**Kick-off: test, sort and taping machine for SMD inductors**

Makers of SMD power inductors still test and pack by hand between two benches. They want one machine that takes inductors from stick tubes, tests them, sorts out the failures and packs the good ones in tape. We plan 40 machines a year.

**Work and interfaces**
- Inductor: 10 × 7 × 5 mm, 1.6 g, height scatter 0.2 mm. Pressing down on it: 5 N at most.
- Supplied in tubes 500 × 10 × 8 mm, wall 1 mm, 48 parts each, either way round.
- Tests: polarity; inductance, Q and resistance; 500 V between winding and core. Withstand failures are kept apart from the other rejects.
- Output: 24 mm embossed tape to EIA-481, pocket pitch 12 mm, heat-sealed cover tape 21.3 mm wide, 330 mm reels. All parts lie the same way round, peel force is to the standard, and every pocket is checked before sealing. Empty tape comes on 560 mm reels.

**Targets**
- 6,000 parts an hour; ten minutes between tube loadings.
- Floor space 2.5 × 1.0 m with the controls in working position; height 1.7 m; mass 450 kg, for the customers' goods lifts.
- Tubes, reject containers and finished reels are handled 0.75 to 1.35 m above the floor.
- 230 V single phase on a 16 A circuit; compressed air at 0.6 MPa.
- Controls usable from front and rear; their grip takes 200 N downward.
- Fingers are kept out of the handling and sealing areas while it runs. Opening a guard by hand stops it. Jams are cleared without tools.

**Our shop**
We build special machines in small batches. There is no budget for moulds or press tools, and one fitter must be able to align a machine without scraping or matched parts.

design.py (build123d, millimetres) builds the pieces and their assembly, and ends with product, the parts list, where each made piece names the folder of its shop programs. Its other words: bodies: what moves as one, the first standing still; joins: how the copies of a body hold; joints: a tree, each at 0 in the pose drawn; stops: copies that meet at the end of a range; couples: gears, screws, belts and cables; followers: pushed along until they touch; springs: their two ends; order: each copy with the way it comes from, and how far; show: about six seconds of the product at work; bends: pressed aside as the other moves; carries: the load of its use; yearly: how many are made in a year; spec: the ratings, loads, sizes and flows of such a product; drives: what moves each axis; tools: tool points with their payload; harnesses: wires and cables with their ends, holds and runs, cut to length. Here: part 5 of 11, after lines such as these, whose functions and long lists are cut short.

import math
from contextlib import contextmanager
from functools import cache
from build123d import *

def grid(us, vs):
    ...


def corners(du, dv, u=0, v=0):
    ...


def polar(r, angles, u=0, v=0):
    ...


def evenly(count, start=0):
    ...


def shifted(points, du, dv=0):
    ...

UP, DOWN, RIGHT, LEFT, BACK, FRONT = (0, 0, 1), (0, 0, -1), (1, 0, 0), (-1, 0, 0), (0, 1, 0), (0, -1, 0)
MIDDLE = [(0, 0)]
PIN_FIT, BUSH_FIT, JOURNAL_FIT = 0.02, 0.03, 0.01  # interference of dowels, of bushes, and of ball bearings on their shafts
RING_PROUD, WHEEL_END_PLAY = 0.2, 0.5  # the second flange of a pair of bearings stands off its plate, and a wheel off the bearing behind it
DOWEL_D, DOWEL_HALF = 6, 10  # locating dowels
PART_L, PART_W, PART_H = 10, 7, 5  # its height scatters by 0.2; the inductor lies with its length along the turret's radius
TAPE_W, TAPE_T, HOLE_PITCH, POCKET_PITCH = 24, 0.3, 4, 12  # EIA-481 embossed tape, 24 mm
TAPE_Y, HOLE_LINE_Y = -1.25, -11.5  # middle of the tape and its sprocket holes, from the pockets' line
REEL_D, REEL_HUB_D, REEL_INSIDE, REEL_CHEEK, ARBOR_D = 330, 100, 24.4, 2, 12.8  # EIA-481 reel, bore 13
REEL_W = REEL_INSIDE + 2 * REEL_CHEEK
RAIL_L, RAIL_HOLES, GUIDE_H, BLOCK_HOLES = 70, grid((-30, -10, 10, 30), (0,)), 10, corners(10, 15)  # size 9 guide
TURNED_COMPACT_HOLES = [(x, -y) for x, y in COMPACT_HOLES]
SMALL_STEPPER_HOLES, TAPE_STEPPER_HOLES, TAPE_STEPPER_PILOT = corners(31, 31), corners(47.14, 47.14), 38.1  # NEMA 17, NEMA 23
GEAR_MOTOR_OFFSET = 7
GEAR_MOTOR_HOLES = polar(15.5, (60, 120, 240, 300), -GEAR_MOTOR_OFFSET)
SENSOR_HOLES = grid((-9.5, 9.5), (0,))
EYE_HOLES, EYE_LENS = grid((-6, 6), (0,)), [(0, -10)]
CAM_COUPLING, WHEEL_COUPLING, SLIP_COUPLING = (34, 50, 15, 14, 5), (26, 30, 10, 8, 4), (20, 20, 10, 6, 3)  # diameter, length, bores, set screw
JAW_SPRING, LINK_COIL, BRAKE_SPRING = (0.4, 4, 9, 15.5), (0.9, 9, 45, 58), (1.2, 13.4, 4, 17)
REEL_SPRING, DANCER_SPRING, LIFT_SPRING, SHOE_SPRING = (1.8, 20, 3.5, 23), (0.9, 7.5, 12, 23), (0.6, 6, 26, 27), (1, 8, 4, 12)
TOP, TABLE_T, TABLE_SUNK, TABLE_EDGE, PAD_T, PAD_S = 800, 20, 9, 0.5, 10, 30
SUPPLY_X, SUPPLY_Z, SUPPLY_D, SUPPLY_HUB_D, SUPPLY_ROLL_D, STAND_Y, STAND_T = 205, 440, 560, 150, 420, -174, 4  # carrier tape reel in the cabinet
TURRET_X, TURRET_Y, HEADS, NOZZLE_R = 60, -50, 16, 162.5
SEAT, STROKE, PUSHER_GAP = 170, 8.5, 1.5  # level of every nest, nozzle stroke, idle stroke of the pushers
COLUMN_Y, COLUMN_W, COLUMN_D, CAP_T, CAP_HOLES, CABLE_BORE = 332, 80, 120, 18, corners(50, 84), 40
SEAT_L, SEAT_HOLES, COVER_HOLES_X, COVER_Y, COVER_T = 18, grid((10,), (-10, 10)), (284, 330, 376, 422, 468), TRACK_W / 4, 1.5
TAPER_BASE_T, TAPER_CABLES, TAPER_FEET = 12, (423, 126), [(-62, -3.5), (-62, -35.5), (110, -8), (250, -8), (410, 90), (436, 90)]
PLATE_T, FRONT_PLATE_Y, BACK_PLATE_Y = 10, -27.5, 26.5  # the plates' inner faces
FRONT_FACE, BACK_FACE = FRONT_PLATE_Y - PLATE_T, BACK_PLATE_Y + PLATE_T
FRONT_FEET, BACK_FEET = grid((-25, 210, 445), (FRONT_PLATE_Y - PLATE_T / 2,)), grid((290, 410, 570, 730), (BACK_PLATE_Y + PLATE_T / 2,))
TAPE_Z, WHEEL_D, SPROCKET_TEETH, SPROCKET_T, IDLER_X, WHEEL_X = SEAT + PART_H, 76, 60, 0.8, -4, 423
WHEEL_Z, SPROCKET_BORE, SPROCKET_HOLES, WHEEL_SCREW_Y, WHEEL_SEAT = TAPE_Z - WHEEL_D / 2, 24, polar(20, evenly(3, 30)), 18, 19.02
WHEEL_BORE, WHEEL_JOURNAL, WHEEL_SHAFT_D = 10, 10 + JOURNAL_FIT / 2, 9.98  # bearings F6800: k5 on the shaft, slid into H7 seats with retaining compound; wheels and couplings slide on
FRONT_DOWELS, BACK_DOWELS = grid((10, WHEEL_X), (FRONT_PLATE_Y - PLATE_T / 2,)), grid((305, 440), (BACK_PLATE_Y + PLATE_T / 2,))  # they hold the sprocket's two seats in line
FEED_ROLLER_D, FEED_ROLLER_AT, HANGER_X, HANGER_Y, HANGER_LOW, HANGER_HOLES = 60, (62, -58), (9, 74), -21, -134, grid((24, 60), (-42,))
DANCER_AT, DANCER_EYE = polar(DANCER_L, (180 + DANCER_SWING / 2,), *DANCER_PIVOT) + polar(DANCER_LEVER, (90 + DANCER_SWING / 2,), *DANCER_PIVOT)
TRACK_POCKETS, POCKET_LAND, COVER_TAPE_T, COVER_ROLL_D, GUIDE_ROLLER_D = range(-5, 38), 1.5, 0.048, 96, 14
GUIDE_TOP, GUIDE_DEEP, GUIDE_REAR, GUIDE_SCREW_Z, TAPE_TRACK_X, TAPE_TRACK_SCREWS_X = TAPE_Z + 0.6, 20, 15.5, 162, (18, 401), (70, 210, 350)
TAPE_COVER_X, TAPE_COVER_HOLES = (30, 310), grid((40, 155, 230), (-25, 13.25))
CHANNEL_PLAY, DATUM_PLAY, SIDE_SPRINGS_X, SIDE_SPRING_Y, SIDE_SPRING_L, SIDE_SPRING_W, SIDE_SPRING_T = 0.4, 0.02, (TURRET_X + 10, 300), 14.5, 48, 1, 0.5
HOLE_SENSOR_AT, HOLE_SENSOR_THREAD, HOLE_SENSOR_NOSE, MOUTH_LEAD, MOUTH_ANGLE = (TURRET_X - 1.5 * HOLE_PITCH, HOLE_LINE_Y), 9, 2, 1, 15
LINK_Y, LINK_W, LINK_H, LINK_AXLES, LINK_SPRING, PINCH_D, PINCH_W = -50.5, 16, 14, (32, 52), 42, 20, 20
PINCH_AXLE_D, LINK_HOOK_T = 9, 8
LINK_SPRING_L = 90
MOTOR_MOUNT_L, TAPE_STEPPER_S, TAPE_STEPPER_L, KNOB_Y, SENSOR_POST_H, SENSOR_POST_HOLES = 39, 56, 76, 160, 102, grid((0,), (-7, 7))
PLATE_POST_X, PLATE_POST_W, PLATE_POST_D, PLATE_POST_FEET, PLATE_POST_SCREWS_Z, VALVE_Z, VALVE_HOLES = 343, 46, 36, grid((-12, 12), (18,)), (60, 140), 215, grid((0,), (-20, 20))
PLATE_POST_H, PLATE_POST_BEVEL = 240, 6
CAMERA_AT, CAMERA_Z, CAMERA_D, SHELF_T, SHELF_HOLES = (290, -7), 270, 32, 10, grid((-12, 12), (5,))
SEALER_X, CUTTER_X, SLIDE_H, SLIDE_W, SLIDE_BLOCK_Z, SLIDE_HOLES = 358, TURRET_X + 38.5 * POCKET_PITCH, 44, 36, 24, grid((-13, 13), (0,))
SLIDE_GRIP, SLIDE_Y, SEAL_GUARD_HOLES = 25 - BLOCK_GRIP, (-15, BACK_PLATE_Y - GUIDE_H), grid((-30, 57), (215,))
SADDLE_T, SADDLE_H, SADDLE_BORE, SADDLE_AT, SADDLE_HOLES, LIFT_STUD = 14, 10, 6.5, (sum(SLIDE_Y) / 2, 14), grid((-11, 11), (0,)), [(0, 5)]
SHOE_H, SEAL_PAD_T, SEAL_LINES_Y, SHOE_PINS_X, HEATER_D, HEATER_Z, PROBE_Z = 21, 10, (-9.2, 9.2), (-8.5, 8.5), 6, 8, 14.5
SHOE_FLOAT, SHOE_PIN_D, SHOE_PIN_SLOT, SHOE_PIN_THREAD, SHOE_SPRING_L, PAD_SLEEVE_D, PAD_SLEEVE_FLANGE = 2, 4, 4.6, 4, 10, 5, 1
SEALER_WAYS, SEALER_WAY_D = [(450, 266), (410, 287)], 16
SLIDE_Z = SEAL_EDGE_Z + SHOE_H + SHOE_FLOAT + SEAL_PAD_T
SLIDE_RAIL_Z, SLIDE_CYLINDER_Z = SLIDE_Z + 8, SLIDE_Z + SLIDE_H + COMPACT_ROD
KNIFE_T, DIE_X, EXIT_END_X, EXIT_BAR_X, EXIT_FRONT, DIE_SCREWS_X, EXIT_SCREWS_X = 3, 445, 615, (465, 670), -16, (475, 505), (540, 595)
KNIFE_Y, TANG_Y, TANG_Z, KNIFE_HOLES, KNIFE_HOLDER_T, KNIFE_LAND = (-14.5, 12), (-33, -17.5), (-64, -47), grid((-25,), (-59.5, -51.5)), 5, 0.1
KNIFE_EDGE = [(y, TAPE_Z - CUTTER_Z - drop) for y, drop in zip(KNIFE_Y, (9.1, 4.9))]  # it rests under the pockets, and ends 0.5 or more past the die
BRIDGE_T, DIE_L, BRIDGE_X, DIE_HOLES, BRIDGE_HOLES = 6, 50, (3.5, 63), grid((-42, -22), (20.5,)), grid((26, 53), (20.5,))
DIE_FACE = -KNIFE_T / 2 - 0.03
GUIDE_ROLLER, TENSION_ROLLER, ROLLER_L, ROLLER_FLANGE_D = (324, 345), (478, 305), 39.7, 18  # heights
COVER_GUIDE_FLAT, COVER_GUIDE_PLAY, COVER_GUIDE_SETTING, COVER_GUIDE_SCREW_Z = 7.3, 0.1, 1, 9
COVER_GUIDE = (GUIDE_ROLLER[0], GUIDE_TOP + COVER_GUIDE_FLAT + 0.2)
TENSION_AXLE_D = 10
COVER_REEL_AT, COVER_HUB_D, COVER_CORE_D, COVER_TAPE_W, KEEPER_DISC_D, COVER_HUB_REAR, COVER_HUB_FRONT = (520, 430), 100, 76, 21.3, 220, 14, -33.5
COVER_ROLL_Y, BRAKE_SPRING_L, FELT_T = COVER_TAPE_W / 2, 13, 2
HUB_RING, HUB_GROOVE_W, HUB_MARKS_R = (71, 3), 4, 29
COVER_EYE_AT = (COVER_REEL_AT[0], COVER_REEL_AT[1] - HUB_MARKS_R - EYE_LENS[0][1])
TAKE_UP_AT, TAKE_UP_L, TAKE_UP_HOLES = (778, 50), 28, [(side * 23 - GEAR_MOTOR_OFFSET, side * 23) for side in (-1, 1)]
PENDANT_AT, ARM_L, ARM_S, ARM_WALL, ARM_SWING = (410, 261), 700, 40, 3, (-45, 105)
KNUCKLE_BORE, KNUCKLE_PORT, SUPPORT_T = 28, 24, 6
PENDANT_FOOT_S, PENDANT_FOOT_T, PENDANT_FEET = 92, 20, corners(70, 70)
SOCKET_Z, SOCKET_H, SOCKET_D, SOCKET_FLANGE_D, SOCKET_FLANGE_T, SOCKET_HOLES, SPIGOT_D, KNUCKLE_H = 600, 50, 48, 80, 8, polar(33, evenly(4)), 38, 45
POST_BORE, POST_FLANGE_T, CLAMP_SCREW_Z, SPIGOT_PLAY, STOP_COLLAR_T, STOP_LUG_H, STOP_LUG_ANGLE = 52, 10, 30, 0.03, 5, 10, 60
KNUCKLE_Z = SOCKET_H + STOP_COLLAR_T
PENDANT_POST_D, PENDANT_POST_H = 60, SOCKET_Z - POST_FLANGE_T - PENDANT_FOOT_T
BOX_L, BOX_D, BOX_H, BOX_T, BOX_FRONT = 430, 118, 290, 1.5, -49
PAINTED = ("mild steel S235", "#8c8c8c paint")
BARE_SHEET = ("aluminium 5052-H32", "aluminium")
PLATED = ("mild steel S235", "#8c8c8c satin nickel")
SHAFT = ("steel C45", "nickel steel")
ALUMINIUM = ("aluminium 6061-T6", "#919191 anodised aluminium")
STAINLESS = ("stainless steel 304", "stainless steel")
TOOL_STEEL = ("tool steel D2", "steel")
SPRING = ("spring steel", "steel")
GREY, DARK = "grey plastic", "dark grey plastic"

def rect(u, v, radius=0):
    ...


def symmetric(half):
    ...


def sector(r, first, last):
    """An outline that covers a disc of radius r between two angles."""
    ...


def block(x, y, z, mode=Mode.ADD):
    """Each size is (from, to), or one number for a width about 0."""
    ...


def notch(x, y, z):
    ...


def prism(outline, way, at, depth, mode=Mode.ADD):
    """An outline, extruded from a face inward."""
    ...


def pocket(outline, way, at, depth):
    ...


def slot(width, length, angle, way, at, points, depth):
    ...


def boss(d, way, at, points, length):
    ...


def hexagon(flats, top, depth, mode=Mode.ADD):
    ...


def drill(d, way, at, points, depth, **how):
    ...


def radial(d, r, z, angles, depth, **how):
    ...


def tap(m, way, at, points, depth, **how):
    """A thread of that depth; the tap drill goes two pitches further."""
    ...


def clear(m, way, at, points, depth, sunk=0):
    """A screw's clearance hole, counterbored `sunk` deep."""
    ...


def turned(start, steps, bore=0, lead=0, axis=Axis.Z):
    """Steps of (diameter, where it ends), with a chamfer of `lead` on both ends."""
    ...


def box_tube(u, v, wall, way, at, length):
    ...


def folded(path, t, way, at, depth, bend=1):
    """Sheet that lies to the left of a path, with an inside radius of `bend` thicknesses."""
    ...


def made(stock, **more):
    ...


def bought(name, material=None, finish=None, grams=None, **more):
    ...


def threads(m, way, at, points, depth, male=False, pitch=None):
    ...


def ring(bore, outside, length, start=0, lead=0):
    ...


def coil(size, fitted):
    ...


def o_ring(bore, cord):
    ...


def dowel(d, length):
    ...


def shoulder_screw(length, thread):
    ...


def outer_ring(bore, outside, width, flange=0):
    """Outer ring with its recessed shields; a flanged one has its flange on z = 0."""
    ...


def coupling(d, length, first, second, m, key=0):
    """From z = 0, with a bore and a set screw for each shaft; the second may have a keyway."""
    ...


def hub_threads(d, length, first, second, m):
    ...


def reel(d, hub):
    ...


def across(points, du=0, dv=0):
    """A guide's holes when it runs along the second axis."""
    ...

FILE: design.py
@made(ALUMINIUM)
def make_back_plate():
    """Carries camera, sealer, tape drive, cutter and both reels."""
    outline = [(270, TAPER_BASE_T), (800, TAPER_BASE_T), (800, 85, 5), (735, 85, 10), (672, 180), (595, 200, 10), (558, 290, 10), (558, 455, 10), (482, 455, 10), (450, 362, 10), (300, 362, 10), (270, 300)]
    shelves = shifted(SHELF_HOLES, CAMERA_AT[0], CAMERA_Z) + [hole for x in (SEALER_X, CUTTER_X) for hole in shifted(SHELF_HOLES, x, SLIDE_CYLINDER_Z - SHELF_T)]
    with BuildPart() as p:
        prism(outline, FRONT, 0, PLATE_T)
        drill(WHEEL_SEAT, FRONT, 0, [(WHEEL_X, WHEEL_Z), TAKE_UP_AT], PLATE_T)
        tap(3, FRONT, 0, [hole for x in (SEALER_X, CUTTER_X) for hole in across(RAIL_HOLES, x, SLIDE_RAIL_Z)] + shifted(EYE_HOLES, *COVER_EYE_AT), PLATE_T)
        tap(4, FRONT, 0, shifted(SEAL_GUARD_HOLES, SEALER_X), PLATE_T)
        drill(7, FRONT, 0, shifted(EYE_LENS, *COVER_EYE_AT), PLATE_T)  # an eye watches the cover tape's hub turn
        tap(4, FRONT, 0, shifted(TAPE_STEPPER_HOLES, WHEEL_X, WHEEL_Z) + shifted(TAKE_UP_HOLES, *TAKE_UP_AT) + grid(DIE_SCREWS_X + EXIT_SCREWS_X, (GUIDE_SCREW_Z,)), PLATE_T)
        tap(5, FRONT, 0, [COVER_GUIDE, GUIDE_ROLLER], PLATE_T)
        tap(8, FRONT, 0, [TENSION_ROLLER], PLATE_T)
        clear(4, BACK, PLATE_T, shelves, PLATE_T)
        drill(8.5, BACK, PLATE_T, shelves, 4.5)
        clear(5, FRONT, 0, grid((PLATE_POST_X,), PLATE_POST_SCREWS_Z), PLATE_T, 5.5)
        clear(5, BACK, PLATE_T, [COVER_REEL_AT], PLATE_T, 5.5)
        drill(SEALER_WAY_D, FRONT, 0, SEALER_WAYS, PLATE_T)  # leads of the heaters, and the sealer's hoses
        tap(5, DOWN, TAPER_BASE_T, shifted(BACK_FEET, 0, -BACK_PLATE_Y), 12)
        drill(DOWEL_D, DOWN, TAPER_BASE_T, shifted(BACK_DOWELS, 0, -BACK_PLATE_Y), DOWEL_HALF + 2, tip=118)
    return p.part


@made(ALUMINIUM)
def make_plate_post():
    half, height = PLATE_POST_W / 2, PLATE_POST_H
    with BuildPart() as p:
        prism([(-half, 0), (half, 0), (half, PLATE_POST_D), (PLATE_POST_BEVEL - half, PLATE_POST_D), (-half, PLATE_POST_D - PLATE_POST_BEVEL)], UP, height, height)
        tap(5, DOWN, 0, PLATE_POST_FEET, 12)
        tap(5, FRONT, 0, shifted(grid((0,), PLATE_POST_SCREWS_Z), 0, -TAPER_BASE_T), 14)
        tap(3, RIGHT, half, shifted(VALVE_HOLES, PLATE_POST_D / 2, VALVE_Z - TAPER_BASE_T), 9)
        tap(6, UP, height, [(-2, 16)], 12)
    return p.part


@bought("solenoid valve 5/2, M5, 24 V 2.5 W", "aluminium", "aluminium", 110)
def make_seal_valve():
    with BuildPart() as p:
        block(28, 56, (0, 18))
        block(22, (-66, -28), (0, 18))  # coil
        boss(8, BACK, 28, grid((3, 12), (13,)), 12)  # push-in fittings of the outlets
        boss(8, UP, 18, MIDDLE, 8)  # and of the inlet
        clear(3, UP, 18, VALVE_HOLES, 18)
    return p.part


def tape_channel(x, front, rear, play=CHANNEL_PLAY / 2):
    """EIA-481 tape track 24: ledges for the flanges, a groove for the pockets. Its top is z = 0, and `play` is that at the tape's front edge."""
    wall = TAPE_Y - TAPE_W / 2 - play
    block(x, (front, rear), (-GUIDE_DEEP, 0))
    notch(x, (wall, wall + TAPE_W + CHANNEL_PLAY), (TAPE_Z - GUIDE_TOP, 0))
    notch(x, PART_L + 2, (SEAT - 0.8 - GUIDE_TOP, 0))


def wheel_relief(places):
    drill(WHEEL_D + 4, BACK, 30, grid(places, (WHEEL_Z - GUIDE_TOP,)), 60)


@made(STAINLESS)
def make_tape_track():
    with BuildPart() as p:
        tape_channel(TAPE_TRACK_X, FRONT_PLATE_Y, GUIDE_REAR, DATUM_PLAY)
        for x in SIDE_SPRINGS_X:
            pocket(rect((x - SIDE_SPRING_L / 2 + 2, x + SIDE_SPRING_L / 2 - 2), (7, SIDE_SPRING_Y), 1.5), UP, 0, GUIDE_TOP - TAPE_Z)  # for the side springs
            slot(1.6, SIDE_SPRING_L + 2.5, 0, UP, 0, [(x, SIDE_SPRING_Y - 0.8)], GUIDE_TOP - TAPE_Z)  # keeps their feet
        tap(4, DOWN, -GUIDE_DEEP, [HOLE_SENSOR_AT], HOLE_SENSOR_THREAD + 1.5)
        drill(HOLE_SENSOR_NOSE + 0.2, UP, 0, [HOLE_SENSOR_AT], GUIDE_DEEP)
        wheel_relief((IDLER_X, WHEEL_X))
        tap(4, FRONT, FRONT_PLATE_Y, grid(TAPE_TRACK_SCREWS_X, (GUIDE_SCREW_Z - GUIDE_TOP,)), 9)
        tap(2, UP, 0, TAPE_COVER_HOLES, 5)
    return p.part


@bought("coaxial reflex photo sensor M4, nose 2, spot 0.4, 24 V, amplifier in its lead", "stainless steel", "stainless steel", 3, threads=threads(4, UP, 0, MIDDLE, HOLE_SENSOR_THREAD, male=True))
def make_hole_sensor():
    """Sees the sprocket holes beside the pocket that is being filled; each index ends a set way past the third hole's edge, so pitch errors don't add up"""
    with BuildPart() as p:
        turned(2 - GUIDE_DEEP, [(HOLE_SENSOR_NOSE, -HOLE_SENSOR_THREAD), (4, 10)])
        hexagon(7, 2.5, 2.5)
    return p.part


@made(("stainless spring steel 301", "stainless steel"), flexible=True)
def make_side_spring():
    """A flat bow under the cover. Bent back by 0.3, it holds the tape against the front wall with 1.4 N, at the nozzle and again at the cover tape's guide"""
    half, crown = SIDE_SPRING_L / 2, TAPE_Y + TAPE_W / 2 - 0.3 + SIDE_SPRING_W - SIDE_SPRING_Y
    back = [(-half, 0), (2 - half, 0), (-4, crown), (4, crown), (half - 2, 0), (half, 0)]
    with BuildPart() as p:
        prism(shifted(back, 0, -SIDE_SPRING_W) + back[::-1], UP, SIDE_SPRING_T, SIDE_SPRING_T)
    return p.part


@made(STAINLESS)
def make_tape_cover():
    with BuildPart() as p:
        prism(rect(TAPE_COVER_X, (FRONT_PLATE_Y, GUIDE_REAR), 1), UP, COVER_T, COVER_T)
        for x, width in ((TURRET_X, PART_W + 2), (CAMERA_AT[0], 14)):  # windows for the nozzle and the camera
            pocket(rect((x - width / 2, x + width / 2), PART_L + 2, 1), UP, COVER_T, COVER_T)
        clear(2, UP, COVER_T, TAPE_COVER_HOLES, COVER_T)
        pocket(shifted([(0, 0), (MOUTH_LEAD / math.tan(math.radians(MOUTH_ANGLE)), 0), (0, MOUTH_LEAD)], TAPE_COVER_X[0]), BACK, GUIDE_REAR, GUIDE_REAR - FRONT_PLATE_Y)  # leads a new tape in
    return p.part


@bought("embossed carrier tape 24 mm, pitch 12, leader", "PS", GREY, 6)
def make_carrier_tape():
    """The length that lies in the track; its origin is under the flange, at the pocket that is being filled."""
    pockets = TRACK_POCKETS
    x = (POCKET_PITCH * (pockets[0] - 0.5) + POCKET_LAND, POCKET_PITCH * (pockets[-1] + 0.5) - POCKET_LAND)
    with BuildPart() as p:
        block(x, (TAPE_Y - TAPE_W / 2, TAPE_Y + TAPE_W / 2), (0, TAPE_T))
        with Locations(*[(POCKET_PITCH * k, 0, TAPE_T) for k in pockets]):
            Box(PART_W + 1, PART_L + 1, PART_H + 2 * TAPE_T, align=(Align.CENTER, Align.CENTER, Align.MAX))
            Box(PART_W + 0.4, PART_L + 0.4, PART_H + TAPE_T, align=(Align.CENTER, Align.CENTER, Align.MAX), mode=Mode.SUBTRACT)
        drill(1.5, UP, TAPE_T, [(2 + HOLE_PITCH * k, HOLE_LINE_Y) for k in range(3 * pockets[0] - 1, 3 * pockets[-1] + 1)], TAPE_T)
    return p.part


def tape_way(wheels, lift=0):
    """Lines and arcs in the XY plane, round wheels (u, v, radius) and `lift` to the left of them. A wheel on the left has a negative radius."""
    wheels = [(Vector(u, v), r + lift) for u, v, r in wheels]
    pairs = list(zip(wheels, wheels[1:]))
    lefts = [(b - a).normalized().rotate(Axis.Z, math.degrees(math.acos((r - s) / (b - a).length))) for (a, r), (b, s) in pairs]
    edges = []
    for ((a, r), (b, s)), left, following in zip(pairs, lefts, lefts[1:] + [None]):
        edges.append(Edge.make_line(a + left * r, b + left * s))
        if following is not None:
            midway = (following - left).normalized().rotate(Axis.Z, math.copysign(90, s))
            edges.append(Edge.make_three_point_arc(*[b + way * s for way in (left, midway, following)]))
    return Wire(edges)


def threaded_tape(wheels, t, width):
    near, far = tape_way(wheels), tape_way(wheels, t)
    ends = [Edge.make_line(near @ k, far @ k) for k in (0, 1)]
    extrude(Face(Wire([*near.edges(), *far.edges(), *ends])), amount=width / 2, both=True)


@bought("embossed carrier tape 24 mm, pitch 12, as threaded", "PS", GREY, 7, prop=True, flexible=True)
def make_carrier_tail():
    """From the roll in the cabinet through the dancer's loop and up over the idler wheel; z runs across it toward the front"""
    track_start = TURRET_X + POCKET_PITCH * (TRACK_POCKETS[0] - 0.5) + POCKET_LAND
    wheels = [(SUPPLY_X, SUPPLY_Z - TOP, SUPPLY_ROLL_D / 2), (*FEED_ROLLER_AT, -FEED_ROLLER_D / 2 - TAPE_T), (*DANCER_AT, FEED_ROLLER_D / 2), (IDLER_X, WHEEL_Z, WHEEL_D / 2), (TURRET_X, TAPE_Z, 0)]
    way = tape_way(wheels)

    def upstream(distances):
        shares = [1 - distance / way.length for distance in distances]
        return [Plane(way @ share, x_dir=way % share, z_dir=(way % share).rotate(Axis.Z, 90)) for share in shares]

    first, last = -POCKET_PITCH * TRACK_POCKETS[0], int(way.length) - 5 * POCKET_PITCH  # the last pockets lie within the roll
    with BuildPart() as p:
        threaded_tape(wheels, TAPE_T, TAPE_W)
        notch((track_start, TURRET_X), (WHEEL_Z, TAPE_Z + 1), TAPE_W)
        with Locations(*upstream(range(first + POCKET_PITCH, last, POCKET_PITCH))), Locations((0, -TAPE_Y, -PART_H)):
            block(PART_W + 1, PART_L + 1, (-TAPE_T, PART_H + 0.02))
            notch(PART_W + 0.4, PART_L + 0.4, (0, PART_H + 1))
        with Locations(*upstream(range(first + POCKET_PITCH // 2, last, HOLE_PITCH))):
            drill(1.5, UP, 1, [(0, HOLE_LINE_Y - TAPE_Y)], 2)
    return p.part


@bought("heat-seal cover tape 21.3, as threaded", "PET", "clear", 1, prop=True, flexible=True)
def make_cover_tape():
    """From its roll round both rollers and the guide, to where the seams begin and hold it on the carrier"""
    r = GUIDE_ROLLER_D / 2
    wheels = [(*COVER_REEL_AT, COVER_ROLL_D / 2), (*TENSION_ROLLER, r), *[(*roller, -r - COVER_TAPE_T) for roller in (GUIDE_ROLLER, COVER_GUIDE)],
              (SEALER_X - SLIDE_W / 2, TAPE_Z + TAPE_T + r, -r), (WHEEL_X - PINCH_D, TAPE_Z + TAPE_T, 0)]
    with BuildPart() as p:
        threaded_tape(wheels, COVER_TAPE_T, COVER_TAPE_W)
    return p.part


@made(ALUMINIUM)
def make_tape_wheel():
    """Along y; the groove clears the pockets."""
    face, ends = HOLE_LINE_Y + SPROCKET_T / 2, (FRONT_PLATE_Y + 1, BACK_PLATE_Y - 1 - WHEEL_END_PLAY)
    with BuildPart() as p:
        turned(ends[0], [(12.5, ends[0] + 1), (SPROCKET_BORE - 0.04, face), (WHEEL_D, -6), (WHEEL_D - 13, 6), (WHEEL_D, TAPE_Y + TAPE_W / 2), (24, ends[1] - 1), (12.5, ends[1])], WHEEL_BORE, axis=Axis.Y)
        tap(3, FRONT, face, SPROCKET_HOLES, 8)
        drill(4, UP, 12, [(0, WHEEL_SCREW_Y)], 12)
    return p.part


@made(("stainless spring steel 301", "stainless steel"))
def make_sprocket():
    """Teeth for EIA-481 holes of 1.5 at a pitch of 4"""
    with BuildPart() as p:
        with BuildSketch(Plane.XZ):
            Circle(WHEEL_D / 2)
            with PolarLocations(WHEEL_D / 2, SPROCKET_TEETH, 91.5):
                Polygon((-0.3, -0.6), (1.2, -0.25), (1.2, 0.25), (-0.3, 0.6), align=None)
            Circle(SPROCKET_BORE / 2, mode=Mode.SUBTRACT)
        extrude(amount=SPROCKET_T / 2, both=True)
        clear(3, FRONT, -SPROCKET_T / 2, SPROCKET_HOLES, SPROCKET_T)
    return p.part


@made(SHAFT)
def make_wheel_shaft():
    with BuildPart() as p:
        turned(FRONT_FACE, [(WHEEL_JOURNAL, FRONT_PLATE_Y + 1), (WHEEL_SHAFT_D, 53.5)], lead=0.5, axis=Axis.Y)  # the rear bearing floats
        notch(10, (WHEEL_SCREW_Y - 4, WHEEL_SCREW_Y + 4), (4.5, 5))
    return p.part


@made(SHAFT)
def make_idler_shaft():
    with BuildPart() as p:
        turned(FRONT_FACE - 11, [(12.5, FRONT_FACE - 1 - RING_PROUD), (WHEEL_JOURNAL, FRONT_PLATE_Y + 1), (WHEEL_SHAFT_D, BACK_PLATE_Y - 1)], lead=0.5, axis=Axis.Y)
        notch(10, (WHEEL_SCREW_Y - 4, WHEEL_SCREW_Y + 4), (4.5, 5))
    return p.part


@bought("flanged ball bearing F6800, 10 x 19 x 5, clearance C3", "steel", "steel", 2)
def make_wheel_bearing_inner():
    return ring(10, 12.9, 5, -4)


@bought("flanged ball bearing F6800, 10 x 19 x 5, clearance C3", "steel", "steel", 4)
def make_wheel_bearing_outer():
    return outer_ring(12.9, 19, 5, 21)


@bought("inner ring spacer 10 x 12.5 x 2.2, ground", "steel", "steel", 0.7)
def make_ring_spacer():
    return ring(10.05, 12.5, PLATE_T - 8 + RING_PROUD, -PLATE_T + 4 - RING_PROUD)


@bought("disc coupling 26 x 30, bores 10 and 8", "aluminium", "aluminium", 32, threads=hub_threads(*WHEEL_COUPLING))
def make_wheel_coupling():
    return coupling(*WHEEL_COUPLING)


@made(ALUMINIUM)
def make_stepper_mount():
    with BuildPart() as p:
        block(TAPE_STEPPER_S, (0, MOTOR_MOUNT_L), TAPE_STEPPER_S)
        notch(38, (0, MOTOR_MOUNT_L - 5), TAPE_STEPPER_S)
        drill(TAPE_STEPPER_PILOT, BACK, MOTOR_MOUNT_L, MIDDLE, 3)  # NEMA 23 face
        drill(30, BACK, MOTOR_MOUNT_L, MIDDLE, 5)
        clear(4, FRONT, 0, TAPE_STEPPER_HOLES, MOTOR_MOUNT_L)
    return p.part


@bought("stepper motor 57, two shafts, 24 V 3 A, 1.8 N m", "steel", "grey paint", 1000)
def make_tape_stepper():
    half = TAPE_STEPPER_S / 2
    with BuildPart() as p:
        prism(rect(TAPE_STEPPER_S - 1, TAPE_STEPPER_S - 1, 4), UP, 0, TAPE_STEPPER_L)
        for top in (0, 10 - TAPE_STEPPER_L):  # end shields
            prism(rect(TAPE_STEPPER_S, TAPE_STEPPER_S, 4), UP, top, 10)
        for x, y in corners(TAPE_STEPPER_S, TAPE_STEPPER_S):
            pocket(rect((x - 10, x + 10), (y - 10, y + 10), 4), UP, -5, TAPE_STEPPER_L)
        block((half - 1, half + 8), 16, (-TAPE_STEPPER_L, 18 - TAPE_STEPPER_L))  # socket
        boss(TAPE_STEPPER_PILOT - 0.04, UP, 0, MIDDLE, 1.6)
        drill(8.1, UP, 1.6, MIDDLE, TAPE_STEPPER_L + 2)
        drill(5, UP, 0, TAPE_STEPPER_HOLES, 5)
    return p.part


@bought("stepper motor 57, two shafts, 24 V 3 A, 1.8 N m", "steel", "steel", 48)
def make_tape_stepper_shaft():
    return ring(0, 8, TAPE_STEPPER_L + 45, -TAPE_STEPPER_L - 24)


@made(ALUMINIUM)
def make_pitch_knob():
    """Turns the tape by hand; its disc has a hole for each pocket."""
    with BuildPart() as p:
        turned(-1, [(50, 1), (18, 5), (30, 20)], 8, 0.4)
        drill(2.5, UP, 1, polar(22, evenly(SPROCKET_TEETH * HOLE_PITCH // POCKET_PITCH)), 2)
        radial(4, 15, 11, (90,), 15)
    return p.part


@made(ALUMINIUM)
def make_sensor_post():
    with BuildPart() as p:
        block(12, 26, (0, SENSOR_POST_H))
        tap(4, DOWN, 0, SENSOR_POST_HOLES, 12)
        tap(3, UP, SENSOR_POST_H, across(SENSOR_HOLES), 8)
    return p.part


LINK_SHOULDER = 25


@made(ALUMINIUM)
def make_pinch_link():
    """Pivots at its origin; the roller's axle goes in either bore."""
    with BuildPart() as p:
        prism([(-62, -LINK_H / 2, 5), (8, -LINK_H / 2), (8, LINK_H / 2, 5), (-62, LINK_H / 2, 5)], BACK, 0, LINK_W)
        drill(10.5, FRONT, -LINK_W, MIDDLE, FRONT_FACE - LINK_Y + LINK_W - LINK_SHOULDER + 0.2)
        drill(6, BACK, 0, MIDDLE + [(-reach, 0) for reach in LINK_AXLES], LINK_W)
        tap(4, DOWN, -LINK_H / 2, [(-LINK_SPRING, -LINK_W / 2)], 9)
    return p.part


@bought("shoulder screw 6 x 25, M5", "steel", "steel", 9, threads=threads(5, UP, 0, MIDDLE, 9.5, male=True))
def make_link_pivot():
    return shoulder_screw(LINK_SHOULDER, 9.5)


@bought("spacer 6.1 x 14 x 13", "stainless steel", "stainless steel", 13)
def make_link_spacer():
    return ring(6.1, 14, FRONT_FACE - LINK_Y)


PINCH_FROM = TAPE_Y + TAPE_W / 2 - PINCH_W - LINK_Y  # from the link to the roller


@made(("stainless steel 303", "stainless steel"))
def make_pinch_axle():
    groove = PINCH_FROM + PINCH_W + 0.2
    with BuildPart() as p:
        turned(1 - LINK_W, [(6 + BUSH_FIT, 0), (PINCH_AXLE_D, PINCH_FROM - 0.1), (5.96, groove), (4, groove + 0.75), (5.96, groove + 2.5)], lead=0.4)
    return p.part


@bought("urethane roller 20 x 20 on a bronze bush, bore 6", "rubber PU", "grey rubber", 12)
def make_pinch_roller():
    with BuildPart() as p:
        turned(0, [(PINCH_D, PINCH_W)], 6, 0.5)
    return p.part


@bought("spring anchor with eye, M4", "steel", "steel", 2, threads=threads(4, UP, 0, MIDDLE, 7, male=True))
def make_spring_eye():
    with BuildPart() as p:
        turned(-7, [(4, 0), (6, 3)])
        boss(8, BACK, -1, [(0, 6)], 2)
        drill(4, BACK, 1, [(0, 6)], 2)
    return p.part


@bought("spring anchor post 8 x 25 with groove, M5", "steel", "steel", 11, threads=threads(5, UP, 0, MIDDLE, 8, male=True))
def make_spring_post():
    with BuildPart() as p:
        turned(-8, [(5, 0), (8, 20.4), (5, 21.6), (8, 25)], lead=0.4)
    return p.part


@made(SPRING)
def make_link_spring():
    return coil(LINK_COIL, LINK_SPRING_L)  # hooked; 9 N shut, 14 N lifted


@made(ALUMINIUM)
def make_camera_shelf():
    rear = BACK_PLATE_Y - CAMERA_AT[1]
    with BuildPart() as p:
        block(45, (FRONT_PLATE_Y - CAMERA_AT[1], rear), (0, SHELF_T))
        drill(CAMERA_D + 0.1, UP, SHELF_T, MIDDLE, SHELF_T)
        radial(4, 22.5, SHELF_T / 2, (180,), 10)
        tap(4, BACK, rear, SHELF_HOLES, 12)
    return p.part


@bought("pocket camera 32 with lens and ring light, 24 V 4 W", "aluminium", "aluminium", 110)
def make_camera():
    with BuildPart() as p:
        turned(-45, [(CAMERA_D, -35), (24, -15), (CAMERA_D, 35), (12, 45)], lead=1)
        drill(16, DOWN, -45, MIDDLE, 4)
        drill(4, UP, 35, polar(11.5, evenly(4, 45)), 1.5)
    return p.part


@made(ALUMINIUM)
def make_tool_slide():
    """Carries the seal pad or the knife on a guide block."""
    front, rear = SLIDE_Y
    with BuildPart() as p:
        block(SLIDE_W, SLIDE_Y, (0, SLIDE_H))
        clear(3, FRONT, front, across(BLOCK_HOLES, 0, SLIDE_BLOCK_Z), rear - front, rear - front - SLIDE_GRIP)
        tap(5, UP, SLIDE_H, MIDDLE, 10)
        tap(3, DOWN, 0, SLIDE_HOLES, 10)
        drill(8, DOWN, 0, grid(SHOE_PINS_X, SEAL_LINES_Y), 6, tip=118)  # the heads of the shoes' pins rise into these
        tap(3, FRONT, front, LIFT_STUD, 7)
        tap(3, RIGHT, SLIDE_W / 2, shifted(SADDLE_HOLES, *SADDLE_AT), 6.5)
    return p.part


@made(ALUMINIUM)
def make_lead_saddle():
    """Two of them clamp the sleeve of the heaters' leads to the slide, and shut the top of the guard; the joint face is z = 0"""
    with BuildPart() as p:
        block(SLIDE_Y[1] - SLIDE_Y[0], SADDLE_H, (0, SADDLE_T))
        drill(SADDLE_BORE, BACK, SADDLE_H / 2, MIDDLE, SADDLE_H)
        clear(3, UP, SADDLE_T, SADDLE_HOLES, SADDLE_T, 3.5)
    return p.part


@bought("open grommet for a hole of 16 in 10 mm plate", "rubber EPDM", "black rubber", 2)
def make_lead_grommet():
    with BuildPart() as p:
        turned(-2, [(SEALER_WAY_D + 4, 0), (SEALER_WAY_D, PLATE_T), (SEALER_WAY_D + 4, PLATE_T + 2)], SEALER_WAY_D - 4, 0.5)
    return p.part


@bought("spring anchor post 4 x 8 with groove, M3", "steel", "steel", 1, threads=threads(3, UP, 0, MIDDLE, 6, male=True))
def make_spring_stud():
    with BuildPart() as p:
        turned(-6, [(3, 0), (4, 4.5), (2.5, 5.5), (4, 8)], lead=0.3)
    return p.part


LIFT_SPRING_L = SLIDE_CYLINDER_Z - SHELF_T - SLIDE_Z - 4


@made(SPRING)
def make_lift_spring():
    return coil(LIFT_SPRING, LIFT_SPRING_L)  # hooked; with 5 N it holds the hot shoes, 3.4 N, off the tape when the air is dumped


@made(ALUMINIUM)
def make_cylinder_shelf():
    with BuildPart() as p:
        block(SLIDE_W, (SLIDE_Y[0], BACK_PLATE_Y), (0, SHELF_T))
        tap(3, FRONT, SLIDE_Y[0], LIFT_STUD, 7)
        drill(7, UP, SHELF_T, MIDDLE, SHELF_T)
        tap(3, UP, SHELF_T, TURNED_COMPACT_HOLES, SHELF_T)
        tap(4, BACK, BACK_PLATE_Y, SHELF_HOLES, 12)
    return p.part


@made(("PEEK", "#a39a88 plastic"))
def make_seal_pad():
    """Stands clear of the hot shoes. Its slots guide their pins closely across the tape and let them rock along it"""
    with BuildPart() as p:
        block(SLIDE_W, 30, (0, SEAL_PAD_T))
        slot(SHOE_PIN_D, SHOE_PIN_SLOT, 0, UP, SEAL_PAD_T, grid(SHOE_PINS_X, SEAL_LINES_Y), SEAL_PAD_T)
        drill(SHOE_SPRING[1] + 0.5, DOWN, 0, grid((0,), SEAL_LINES_Y), SHOE_SPRING_L - SHOE_FLOAT)
        drill(PAD_SLEEVE_D, DOWN, 0, SLIDE_HOLES, SEAL_PAD_T)
    return p.part


@bought("headed compression limiter for M3, 5 x 10, knurled", "stainless steel", "stainless steel", 1.2)
def make_pad_sleeve():
    """Carries the screw's preload past the PEEK."""
    with BuildPart() as p:
        turned(-PAD_SLEEVE_FLANGE, [(7, 0), (PAD_SLEEVE_D + BUSH_FIT, SEAL_PAD_T)], 3.2)
    return p.part


@bought("shoulder screw 4 x 12, M3, A2", "stainless steel", "stainless steel", 2.2, threads=threads(3, UP, 0, MIDDLE, SHOE_PIN_THREAD, male=True))
def make_shoe_pin():
    """Its shoulder is tightened on the shoe, steel on steel; its head only hangs on the pad."""
    neck = SHOE_FLOAT + SEAL_PAD_T
    with BuildPart() as p:
        turned(-SHOE_PIN_THREAD, [(3, 0), (SHOE_PIN_D - 0.04, neck), (7, neck + 3)], lead=0.3)
        hexagon(2.5, neck + 3, 2, Mode.SUBTRACT)
    return p.part


@made(STAINLESS)
def make_shoe_spring():
    return coil(SHOE_SPRING, SHOE_SPRING_L)  # on the middle of its shoe; 13 N lifted, 19 N on the seam


@made(("tool steel H13", "steel"))
def make_seal_shoe():
    """Its edge, 0.5 wide, welds the cover tape to one flange. It floats on a spring of its own, and so lies flat on its seam"""
    with BuildPart() as p:
        prism([(-0.25, 0), (0.25, 0), (5, 4), (5, SHOE_H), (-5, SHOE_H), (-5, 4)], RIGHT, SLIDE_W / 2, SLIDE_W)
        drill(HEATER_D, RIGHT, SLIDE_W / 2, [(0, HEATER_Z)], SLIDE_W)
        drill(3, UP, SHOE_H, MIDDLE, SHOE_H - HEATER_Z)  # M3 for the heater's set screw
        tap(4, RIGHT, SLIDE_W / 2, [(0, PROBE_Z)], 5.6)
        tap(3, UP, SHOE_H, grid(SHOE_PINS_X, (0,)), SHOE_PIN_THREAD + 1)
    return p.part


@made(STAINLESS)
def make_seal_guard():
    """Stands on the back plate and goes right round the hot shoes and their leads, 3 above the track"""
    low, top, front = GUIDE_TOP + 3, SLIDE_Z + SADDLE_AT[1], SLIDE_Y[0] - 9.5
    left, right = -SLIDE_W / 2 - 3, SLIDE_W / 2 + 2 * SADDLE_T + 2
    with BuildPart() as p:
        folded([(right + 15, BACK_PLATE_Y), (right, BACK_PLATE_Y), (right, front), (left, front), (left, BACK_PLATE_Y), (left - 15, BACK_PLATE_Y)], COVER_T, UP, top, top - low)
        notch((left - 15, left), (BACK_PLATE_Y - 4, BACK_PLATE_Y), (low, COVER_GUIDE[1] + 13))  # clears the cover tape's guide
        clear(4, BACK, BACK_PLATE_Y, SEAL_GUARD_HOLES, COVER_T)
    return p.part


@bought("cartridge heater 6 x 36, 230 V 80 W, with a built-in thermocouple for the thermal cut-out", "stainless steel", "stainless steel", 7)
def make_heater():
    return dowel(HEATER_D - 0.03, SLIDE_W)


@bought("screw-in thermocouple K, M4", "stainless steel", "stainless steel", 1.4, threads=threads(4, UP, 0, MIDDLE, 4.5, male=True))
def make_thermocouple():
    with BuildPart() as p:
        turned(-4.5, [(4, 0), (3, 8)])
        hexagon(6, 3, 3)
    return p.part


@made(TOOL_STEEL)
def make_knife():
    """A raked, bevelled blade. It rises between two pockets, inside the channel, and shears the tape against the die over it; z = 0 runs past the die"""
    (heel, _), (toe, tip), (low, high) = *KNIFE_EDGE, TANG_Z
    with BuildPart() as p:
        prism([(TANG_Y[0], low), (TANG_Y[1], low), (toe, tip - 13), *KNIFE_EDGE[::-1], (heel, high, 2), (TANG_Y[0], high)], UP, KNIFE_T, KNIFE_T)
        chamfer(p.edges().group_by(Axis.Z)[-1].sort_by(Axis.Y)[-1], KNIFE_T - KNIFE_LAND)
        clear(3, UP, KNIFE_T, KNIFE_HOLES, KNIFE_T)
    return p.part


@made(PLATED)
def make_knife_holder():
    """Its leg reaches down in front of the channel"""
    front, rear = TANG_Y
    with BuildPart() as p:
        block(SLIDE_W, (front, 8), (-KNIFE_HOLDER_T, 0))
        prism([(front, TANG_Z[0]), (rear, TANG_Z[0]), (rear, -KNIFE_HOLDER_T, 8.5), (0, -KNIFE_HOLDER_T), (0, 0), (front, 0)], RIGHT, KNIFE_T / 2 + 10, 10)
        clear(3, UP, 0, SLIDE_HOLES, KNIFE_HOLDER_T)
        tap(3, LEFT, KNIFE_T / 2, KNIFE_HOLES, 10)
    return p.part


EXIT_REAR = BACK_PLATE_Y - 12


@made(ALUMINIUM)
def make_cutter_track():
    with BuildPart() as p:
        tape_channel((DIE_X - CUTTER_X, -KNIFE_T / 2 - 0.5), EXIT_FRONT, EXIT_REAR)
        wheel_relief((WHEEL_X - CUTTER_X,))
        clear(4, FRONT, EXIT_FRONT, shifted(grid(DIE_SCREWS_X, (GUIDE_SCREW_Z,)), -CUTTER_X, -GUIDE_TOP), EXIT_REAR - EXIT_FRONT)
    return p.part


@made(TOOL_STEEL)
def make_cutter_die():
    """Roofs the channel up to the knife, so that its edge backs the tape's flat side over the whole width"""
    start = DIE_FACE - DIE_L
    with BuildPart() as p:
        prism([(start, 2), (start + 5, 0), (DIE_FACE, 0), (DIE_FACE, BRIDGE_T), (start, BRIDGE_T)], FRONT, EXIT_FRONT, BACK_PLATE_Y - 0.5 - EXIT_FRONT)
        clear(4, UP, BRIDGE_T, DIE_HOLES, BRIDGE_T)
    return p.part


@made(("acetal (POM)", GREY))
def make_tape_bridge():
    """Roofs the channel behind the knife: it keeps fingers out, and the tape off the die's edge when the reel is full"""
    start, end = BRIDGE_X
    with BuildPart() as p:
        prism([(start, 3), (start + 8, 0), (end - 8, 0), (end, 3), (end, BRIDGE_T), (start, BRIDGE_T)], FRONT, EXIT_FRONT, BACK_PLATE_Y - 0.5 - EXIT_FRONT)
        clear(4, UP, BRIDGE_T, BRIDGE_HOLES, BRIDGE_T)
    return p.part


@made(ALUMINIUM)
def make_exit_chute():
    end = EXIT_END_X - CUTTER_X
    with BuildPart() as p:
        tape_channel((KNIFE_T / 2 + 1, end), EXIT_FRONT, EXIT_REAR)
        pocket([(end - 14, 0), (end, -5), (end, 0)], FRONT, EXIT_FRONT, EXIT_REAR - EXIT_FRONT)  # the tape falls toward the reel
        clear(4, FRONT, EXIT_FRONT, shifted(grid(EXIT_SCREWS_X, (GUIDE_SCREW_Z,)), -CUTTER_X, -GUIDE_TOP), EXIT_REAR - EXIT_FRONT)
    return p.part


@made(ALUMINIUM)
def make_exit_bar():
    with BuildPart() as p:
        block(tuple(x - CUTTER_X for x in EXIT_BAR_X), (EXIT_REAR, BACK_PLATE_Y), (-GUIDE_DEEP, 0))
        clear(4, BACK, BACK_PLATE_Y, shifted(grid(DIE_SCREWS_X + EXIT_SCREWS_X, (GUIDE_SCREW_Z,)), -CUTTER_X, -GUIDE_TOP), BACK_PLATE_Y - EXIT_REAR)
        tap(4, UP, 0, DIE_HOLES + BRIDGE_HOLES, 7.5)
    return p.part


def cover_roller(axle):
    """Its flanges keep the cover tape over the pockets."""
    rear, front = (BACK_PLATE_Y + side * (COVER_TAPE_W / 2 + 0.15) for side in (-1, 1))
    with BuildPart() as p:
        turned(0.1, [(GUIDE_ROLLER_D, rear - 2), (ROLLER_FLANGE_D, rear), (GUIDE_ROLLER_D, front), (ROLLER_FLANGE_D, ROLLER_L)], axle + 0.1, 0.4)
    return p.part


@made(("acetal (POM)", GREY))
def make_guide_roller():
    return cover_roller(6)


@made(("acetal (POM)", GREY))
def make_tension_roller():
    return cover_roller(TENSION_AXLE_D)

@made(("stainless steel 303", "stainless steel"))
def make_cover_guide():
    """Lays the cover tape on the carrier just ahead of the shoes. It doesn't turn: it is slid along its axle until the tape clears holes and edge, and locked"""
    rear, front = (BACK_PLATE_Y + side * (COVER_TAPE_W + COVER_GUIDE_PLAY) / 2 for side in (-1, 1))
    end, r = 40 - COVER_GUIDE_SETTING, ROLLER_FLANGE_D / 2
    with BuildPart() as p:
        turned(COVER_GUIDE_SETTING, [(ROLLER_FLANGE_D, rear), (GUIDE_ROLLER_D, front), (ROLLER_FLANGE_D, end)], 6, 0.4)
        notch(ROLLER_FLANGE_D, (-r, -COVER_GUIDE_FLAT), (0, end))  # this flat lies over the track
        drill(4, BACK, r, [(0, COVER_GUIDE_SCREW_Z)], r)  # M4
    return p.part


@bought("shoulder screw 6 x 40, M5", "steel", "steel", 12, threads=threads(5, UP, 0, MIDDLE, 9.5, male=True))
def make_roller_axle():
    return shoulder_screw(40, 9.5)


@made(SHAFT, threads=threads(8, UP, -2, MIDDLE, 9, male=True))
def make_tension_spindle():
    """The first roller's axle, which is screwed in and out by its knob."""
    with BuildPart() as p:
        turned(-11, [(8, -2), (6.2, 0), (TENSION_AXLE_D, 40), (14, 44), (34, 70)], lead=0.8)
    return p.part


SPINDLE_FLANGE = BACK_PLATE_Y - COVER_HUB_REAR - FELT_T
HUB_WEB = 14


@made(STAINLESS)
def make_cover_spindle():
    with BuildPart() as p:
        turned(0, [(40, SPINDLE_FLANGE), (8, BACK_PLATE_Y - COVER_HUB_FRONT)], lead=0.6)  # M8 at its end
        tap(5, DOWN, 0, MIDDLE, 7)
    return p.part


@bought("felt washer 8.5 x 40 x 2", "felt", "grey rubber", 1)
def make_brake_felt():
    return ring(8.5, 40, FELT_T)


@made(("acetal (POM)", GREY))
def make_cover_hub():
    length, core = COVER_HUB_REAR - COVER_HUB_FRONT, COVER_CORE_D - 0.2  # for a core of 76
    groove = [(core, COVER_HUB_REAR - HUB_GROOVE_W / 2), (HUB_RING[0], COVER_HUB_REAR + HUB_GROOVE_W / 2)]
    with BuildPart() as p:
        turned(0, [(COVER_HUB_D, COVER_HUB_REAR - COVER_ROLL_Y), *groove, (core, length)], 8.1, 0.5)
        drill(50, UP, length, MIDDLE, length - HUB_WEB)
        drill(8, DOWN, 0, polar(HUB_MARKS_R, evenly(8)), 10)  # the eye counts them; they stop when the tape ends or breaks
    return p.part


@bought("ORING 71x3")
def make_hub_ring():
    """Ties the roll to its braked hub; a core of 76 squeezes it by 17%."""
    return o_ring(*HUB_RING)


@bought("roll of heat-seal cover tape 21.3, nearly spent", "PET", GREY, 80, prop=True)
def make_cover_roll():
    return ring(COVER_CORE_D, COVER_ROLL_D, COVER_TAPE_W)


@made(BARE_SHEET)
def make_keeper_disc():
    with BuildPart() as p:
        turned(0, [(KEEPER_DISC_D, COVER_T)], COVER_CORE_D)
        drill(36, UP, COVER_T, polar(80, evenly(6)), COVER_T)  # show how much tape is left
    return p.part


@made(ALUMINIUM)
def make_keeper_ring():
    with BuildPart() as p:
        turned(0, [(COVER_HUB_D, 20)], COVER_CORE_D, 1)
        radial(5, COVER_HUB_D / 2, 10, (0,), 20)
    return p.part


@made(SPRING)
def make_brake_spring():
    return coil(BRAKE_SPRING, BRAKE_SPRING_L)  # 12 N


ARBOR_FACE = BACK_PLATE_Y - TAPE_Y - REEL_W / 2
DRIVE_PIN, DRIVE_PIN_SEAT, DRIVE_BLADE, ARBOR_END = [(0, 9)], 2 - PIN_FIT, 1.3, 64
ARBOR_RING, ARBOR_RING_Z, ARBOR_GROOVE_W = (9, 2.5), ARBOR_FACE + REEL_W + 1.1, 3.2


@made(("stainless steel 303", "stainless steel"))
def make_reel_arbor():
    """EIA-481 reel arbor; the reel is pushed on over the rubber ring in its groove."""
    nose = [(ARBOR_D, ARBOR_RING_Z - ARBOR_GROOVE_W / 2), (ARBOR_RING[0], ARBOR_RING_Z + ARBOR_GROOVE_W / 2), (ARBOR_D, ARBOR_END)]
    with BuildPart() as p:
        turned(-PLATE_T - 10.5, [(WHEEL_SHAFT_D, -PLATE_T - 1 - RING_PROUD), (WHEEL_JOURNAL, 1), (12.5, 2), (40, ARBOR_FACE), *nose], lead=0.8)
        drill(DRIVE_PIN_SEAT, UP, ARBOR_FACE, DRIVE_PIN, 6)
    return p.part


@bought("ORING 9x2.5")
def make_arbor_ring():
    """A reel's bore of 13 to 13.5 squeezes it by 10 to 20% as it passes."""
    return o_ring(*ARBOR_RING)


@bought("reel 330 for 24 mm tape, EIA-481", "PS", GREY, 260, prop=True)
def make_tape_reel():
    return reel(REEL_D, REEL_HUB_D)


@made(("stainless steel 303", "stainless steel"))
def make_drive_pin():
    """Its blade enters the narrowest key slot of an EIA-481 reel, 1.5 wide"""
    with BuildPart() as p:
        turned(0, [(2, 11)], lead=0.2)
        for side in (-1, 1):
            notch((side * DRIVE_BLADE / 2, side), 2, (6, 11))
    return p.part


@bought("slip coupling 20 x 20, bores 10 and 6, 0.15 N m", "steel", "steel", 30, threads=hub_threads(*SLIP_COUPLING))
def make_slip_coupling():
    return coupling(*SLIP_COUPLING)


@made(ALUMINIUM)
def make_winder_housing():
    with BuildPart() as p:
        prism(rect((-37, 23), 60, 6), FRONT, 0, TAKE_UP_L)
        drill(42, FRONT, 0, [(-GEAR_MOTOR_OFFSET, 0)], TAKE_UP_L - 4)
        drill(12.1, FRONT, 0, MIDDLE, TAKE_UP_L)
        drill(6, UP, 30, [(0, 17)], 14)  # reaches the coupling's screw
        clear(3, BACK, TAKE_UP_L, GEAR_MOTOR_HOLES, 4)
        clear(4, BACK, TAKE_UP_L, TAKE_UP_HOLES, TAKE_UP_L, 6)
    return p.part


@bought("gear motor 24 V 6 W, 30 rpm, 0.6 N m", "steel", "steel", 200, threads=threads(3, UP, 0, GEAR_MOTOR_HOLES, 6))
def make_reel_motor():
    axis = [(-GEAR_MOTOR_OFFSET, 0)]
    with BuildPart() as p:
        for d, length in ((40, 18), (39, 36), (38, 60), (12, 66)):  # gear case, a slightly narrower step, motor, rear bearing
            boss(d, DOWN, 0, axis, length)
        boss(12, UP, 0, MIDDLE, 4)
        drill(6.1, UP, 4, MIDDLE, 18)
        drill(3, UP, 0, GEAR_MOTOR_HOLES, 6)
    return p.part


@bought("gear motor 24 V 6 W, 30 rpm, 0.6 N m", "steel", "steel", 7)
def make_reel_motor_shaft():
    return ring(0, 6, 30.4, -13.9)


# ======== Pendant

@made(PAINTED)
def make_pendant_foot():
    with BuildPart() as p:
        block(PENDANT_FOOT_S, PENDANT_FOOT_S, (0, PENDANT_FOOT_T))
        Hole(CABLE_BORE / 2)
        tap(8, DOWN, 0, PENDANT_FEET, 12)
    return p.part


@made(PAINTED)
def make_pendant_post():
    return ring(POST_BORE, PENDANT_POST_D, PENDANT_POST_H)


@made(PAINTED)
def make_post_flange():
    with BuildPart() as p:
        turned(-POST_FLANGE_T, [(SOCKET_FLANGE_D, 0)], POST_BORE)
        tap(6, UP, 0, SOCKET_HOLES, POST_FLANGE_T)
    return p.part


@made(("bronze CuSn12", "nickel"))
def make_swivel_socket():
    """The ends of the notch in its rim stop the collar's lug."""
    first, last = (180 + angle for angle in ARM_SWING)
    with BuildPart() as p:
        turned(0, [(SOCKET_FLANGE_D, SOCKET_FLANGE_T), (SOCKET_D, SOCKET_H)], SPIGOT_D, 0.5)
        clear(6, DOWN, 0, SOCKET_HOLES, SOCKET_FLANGE_T)
        pocket(sector(SOCKET_D / 2, first - STOP_LUG_ANGLE / 2, last + STOP_LUG_ANGLE / 2), UP, SOCKET_H, STOP_LUG_H + 0.5)
        radial(6, SOCKET_D / 2, CLAMP_SCREW_Z, (0,), 10)
    return p.part


@made(PAINTED)
def make_arm_knuckle():
    groove = -KNUCKLE_Z - 0.3
    with BuildPart() as p:
        turned(groove - 6, [(SPIGOT_D - SPIGOT_PLAY, groove - 1.85), (36, groove), (SPIGOT_D - SPIGOT_PLAY, 0), (SOCKET_D, KNUCKLE_H)], KNUCKLE_BORE, 1)  # groove for DIN 471 38
        radial(KNUCKLE_PORT, SOCKET_D / 2, KNUCKLE_H / 2, (0,), SOCKET_D / 2)  # cables pass into the arm
    return p.part


@made(PAINTED)
def make_stop_collar():
    """Welded under the knuckle's shoulder; its lug bears a hand's force at the end of the arm"""
    with BuildPart() as p:
        turned(-STOP_LUG_H, [(SOCKET_D, STOP_COLLAR_T)], SPIGOT_D)
        pocket(sector(SOCKET_D / 2, STOP_LUG_ANGLE / 2 - 180, 180 - STOP_LUG_ANGLE / 2), UP, 0, STOP_LUG_H)
    return p.part


@made(PAINTED)
def make_arm():
    with BuildPart() as p:
        box_tube(ARM_S, ARM_S, ARM_WALL, RIGHT, ARM_L / 2, ARM_L)
        drill(SOCKET_D, UP, ARM_S / 2, grid((-ARM_L / 2, ARM_L / 2), (0,)), ARM_S)
    return p.part


@bought("tube plug 28", "LDPE", GREY, 3)
def make_knuckle_plug():
    with BuildPart() as p:
        turned(-8, [(28.08, 0), (31, 2)], lead=0.6)
        drill(24, DOWN, -8, MIDDLE, 8)
    return p.part


@bought("circlip DIN 471 38 x 1.75", "spring steel", "blackened steel", 6, flexible=True)
def make_knuckle_clip():
    with BuildPart() as p:
        turned(0, [(45, 1.75)], 36)
        notch((0, 30), 4, (0, 1.75))
    return p.part


@bought("wing screw M6 x 22 with brass tip, 48 across", "steel", "blackened steel", 22, threads=threads(6, DOWN, 0, MIDDLE, 22, male=True))
def make_clamp_screw():
    """Under the arm. With 3.5 N m by hand it squeezes the spigot with 2900 N, which holds 22 N m."""
    with BuildPart() as p:
        turned(0, [(6, 22), (13, 34)], lead=0.6)
        prism([(v, u, r) for u, v, r in symmetric([(25, 5, 0), (31, 24, 3), (43, 24, 4), (35, 5, 0)])], RIGHT, 2, 4)
    return p.part


BOX_AXIS = (0, -BOX_FRONT)
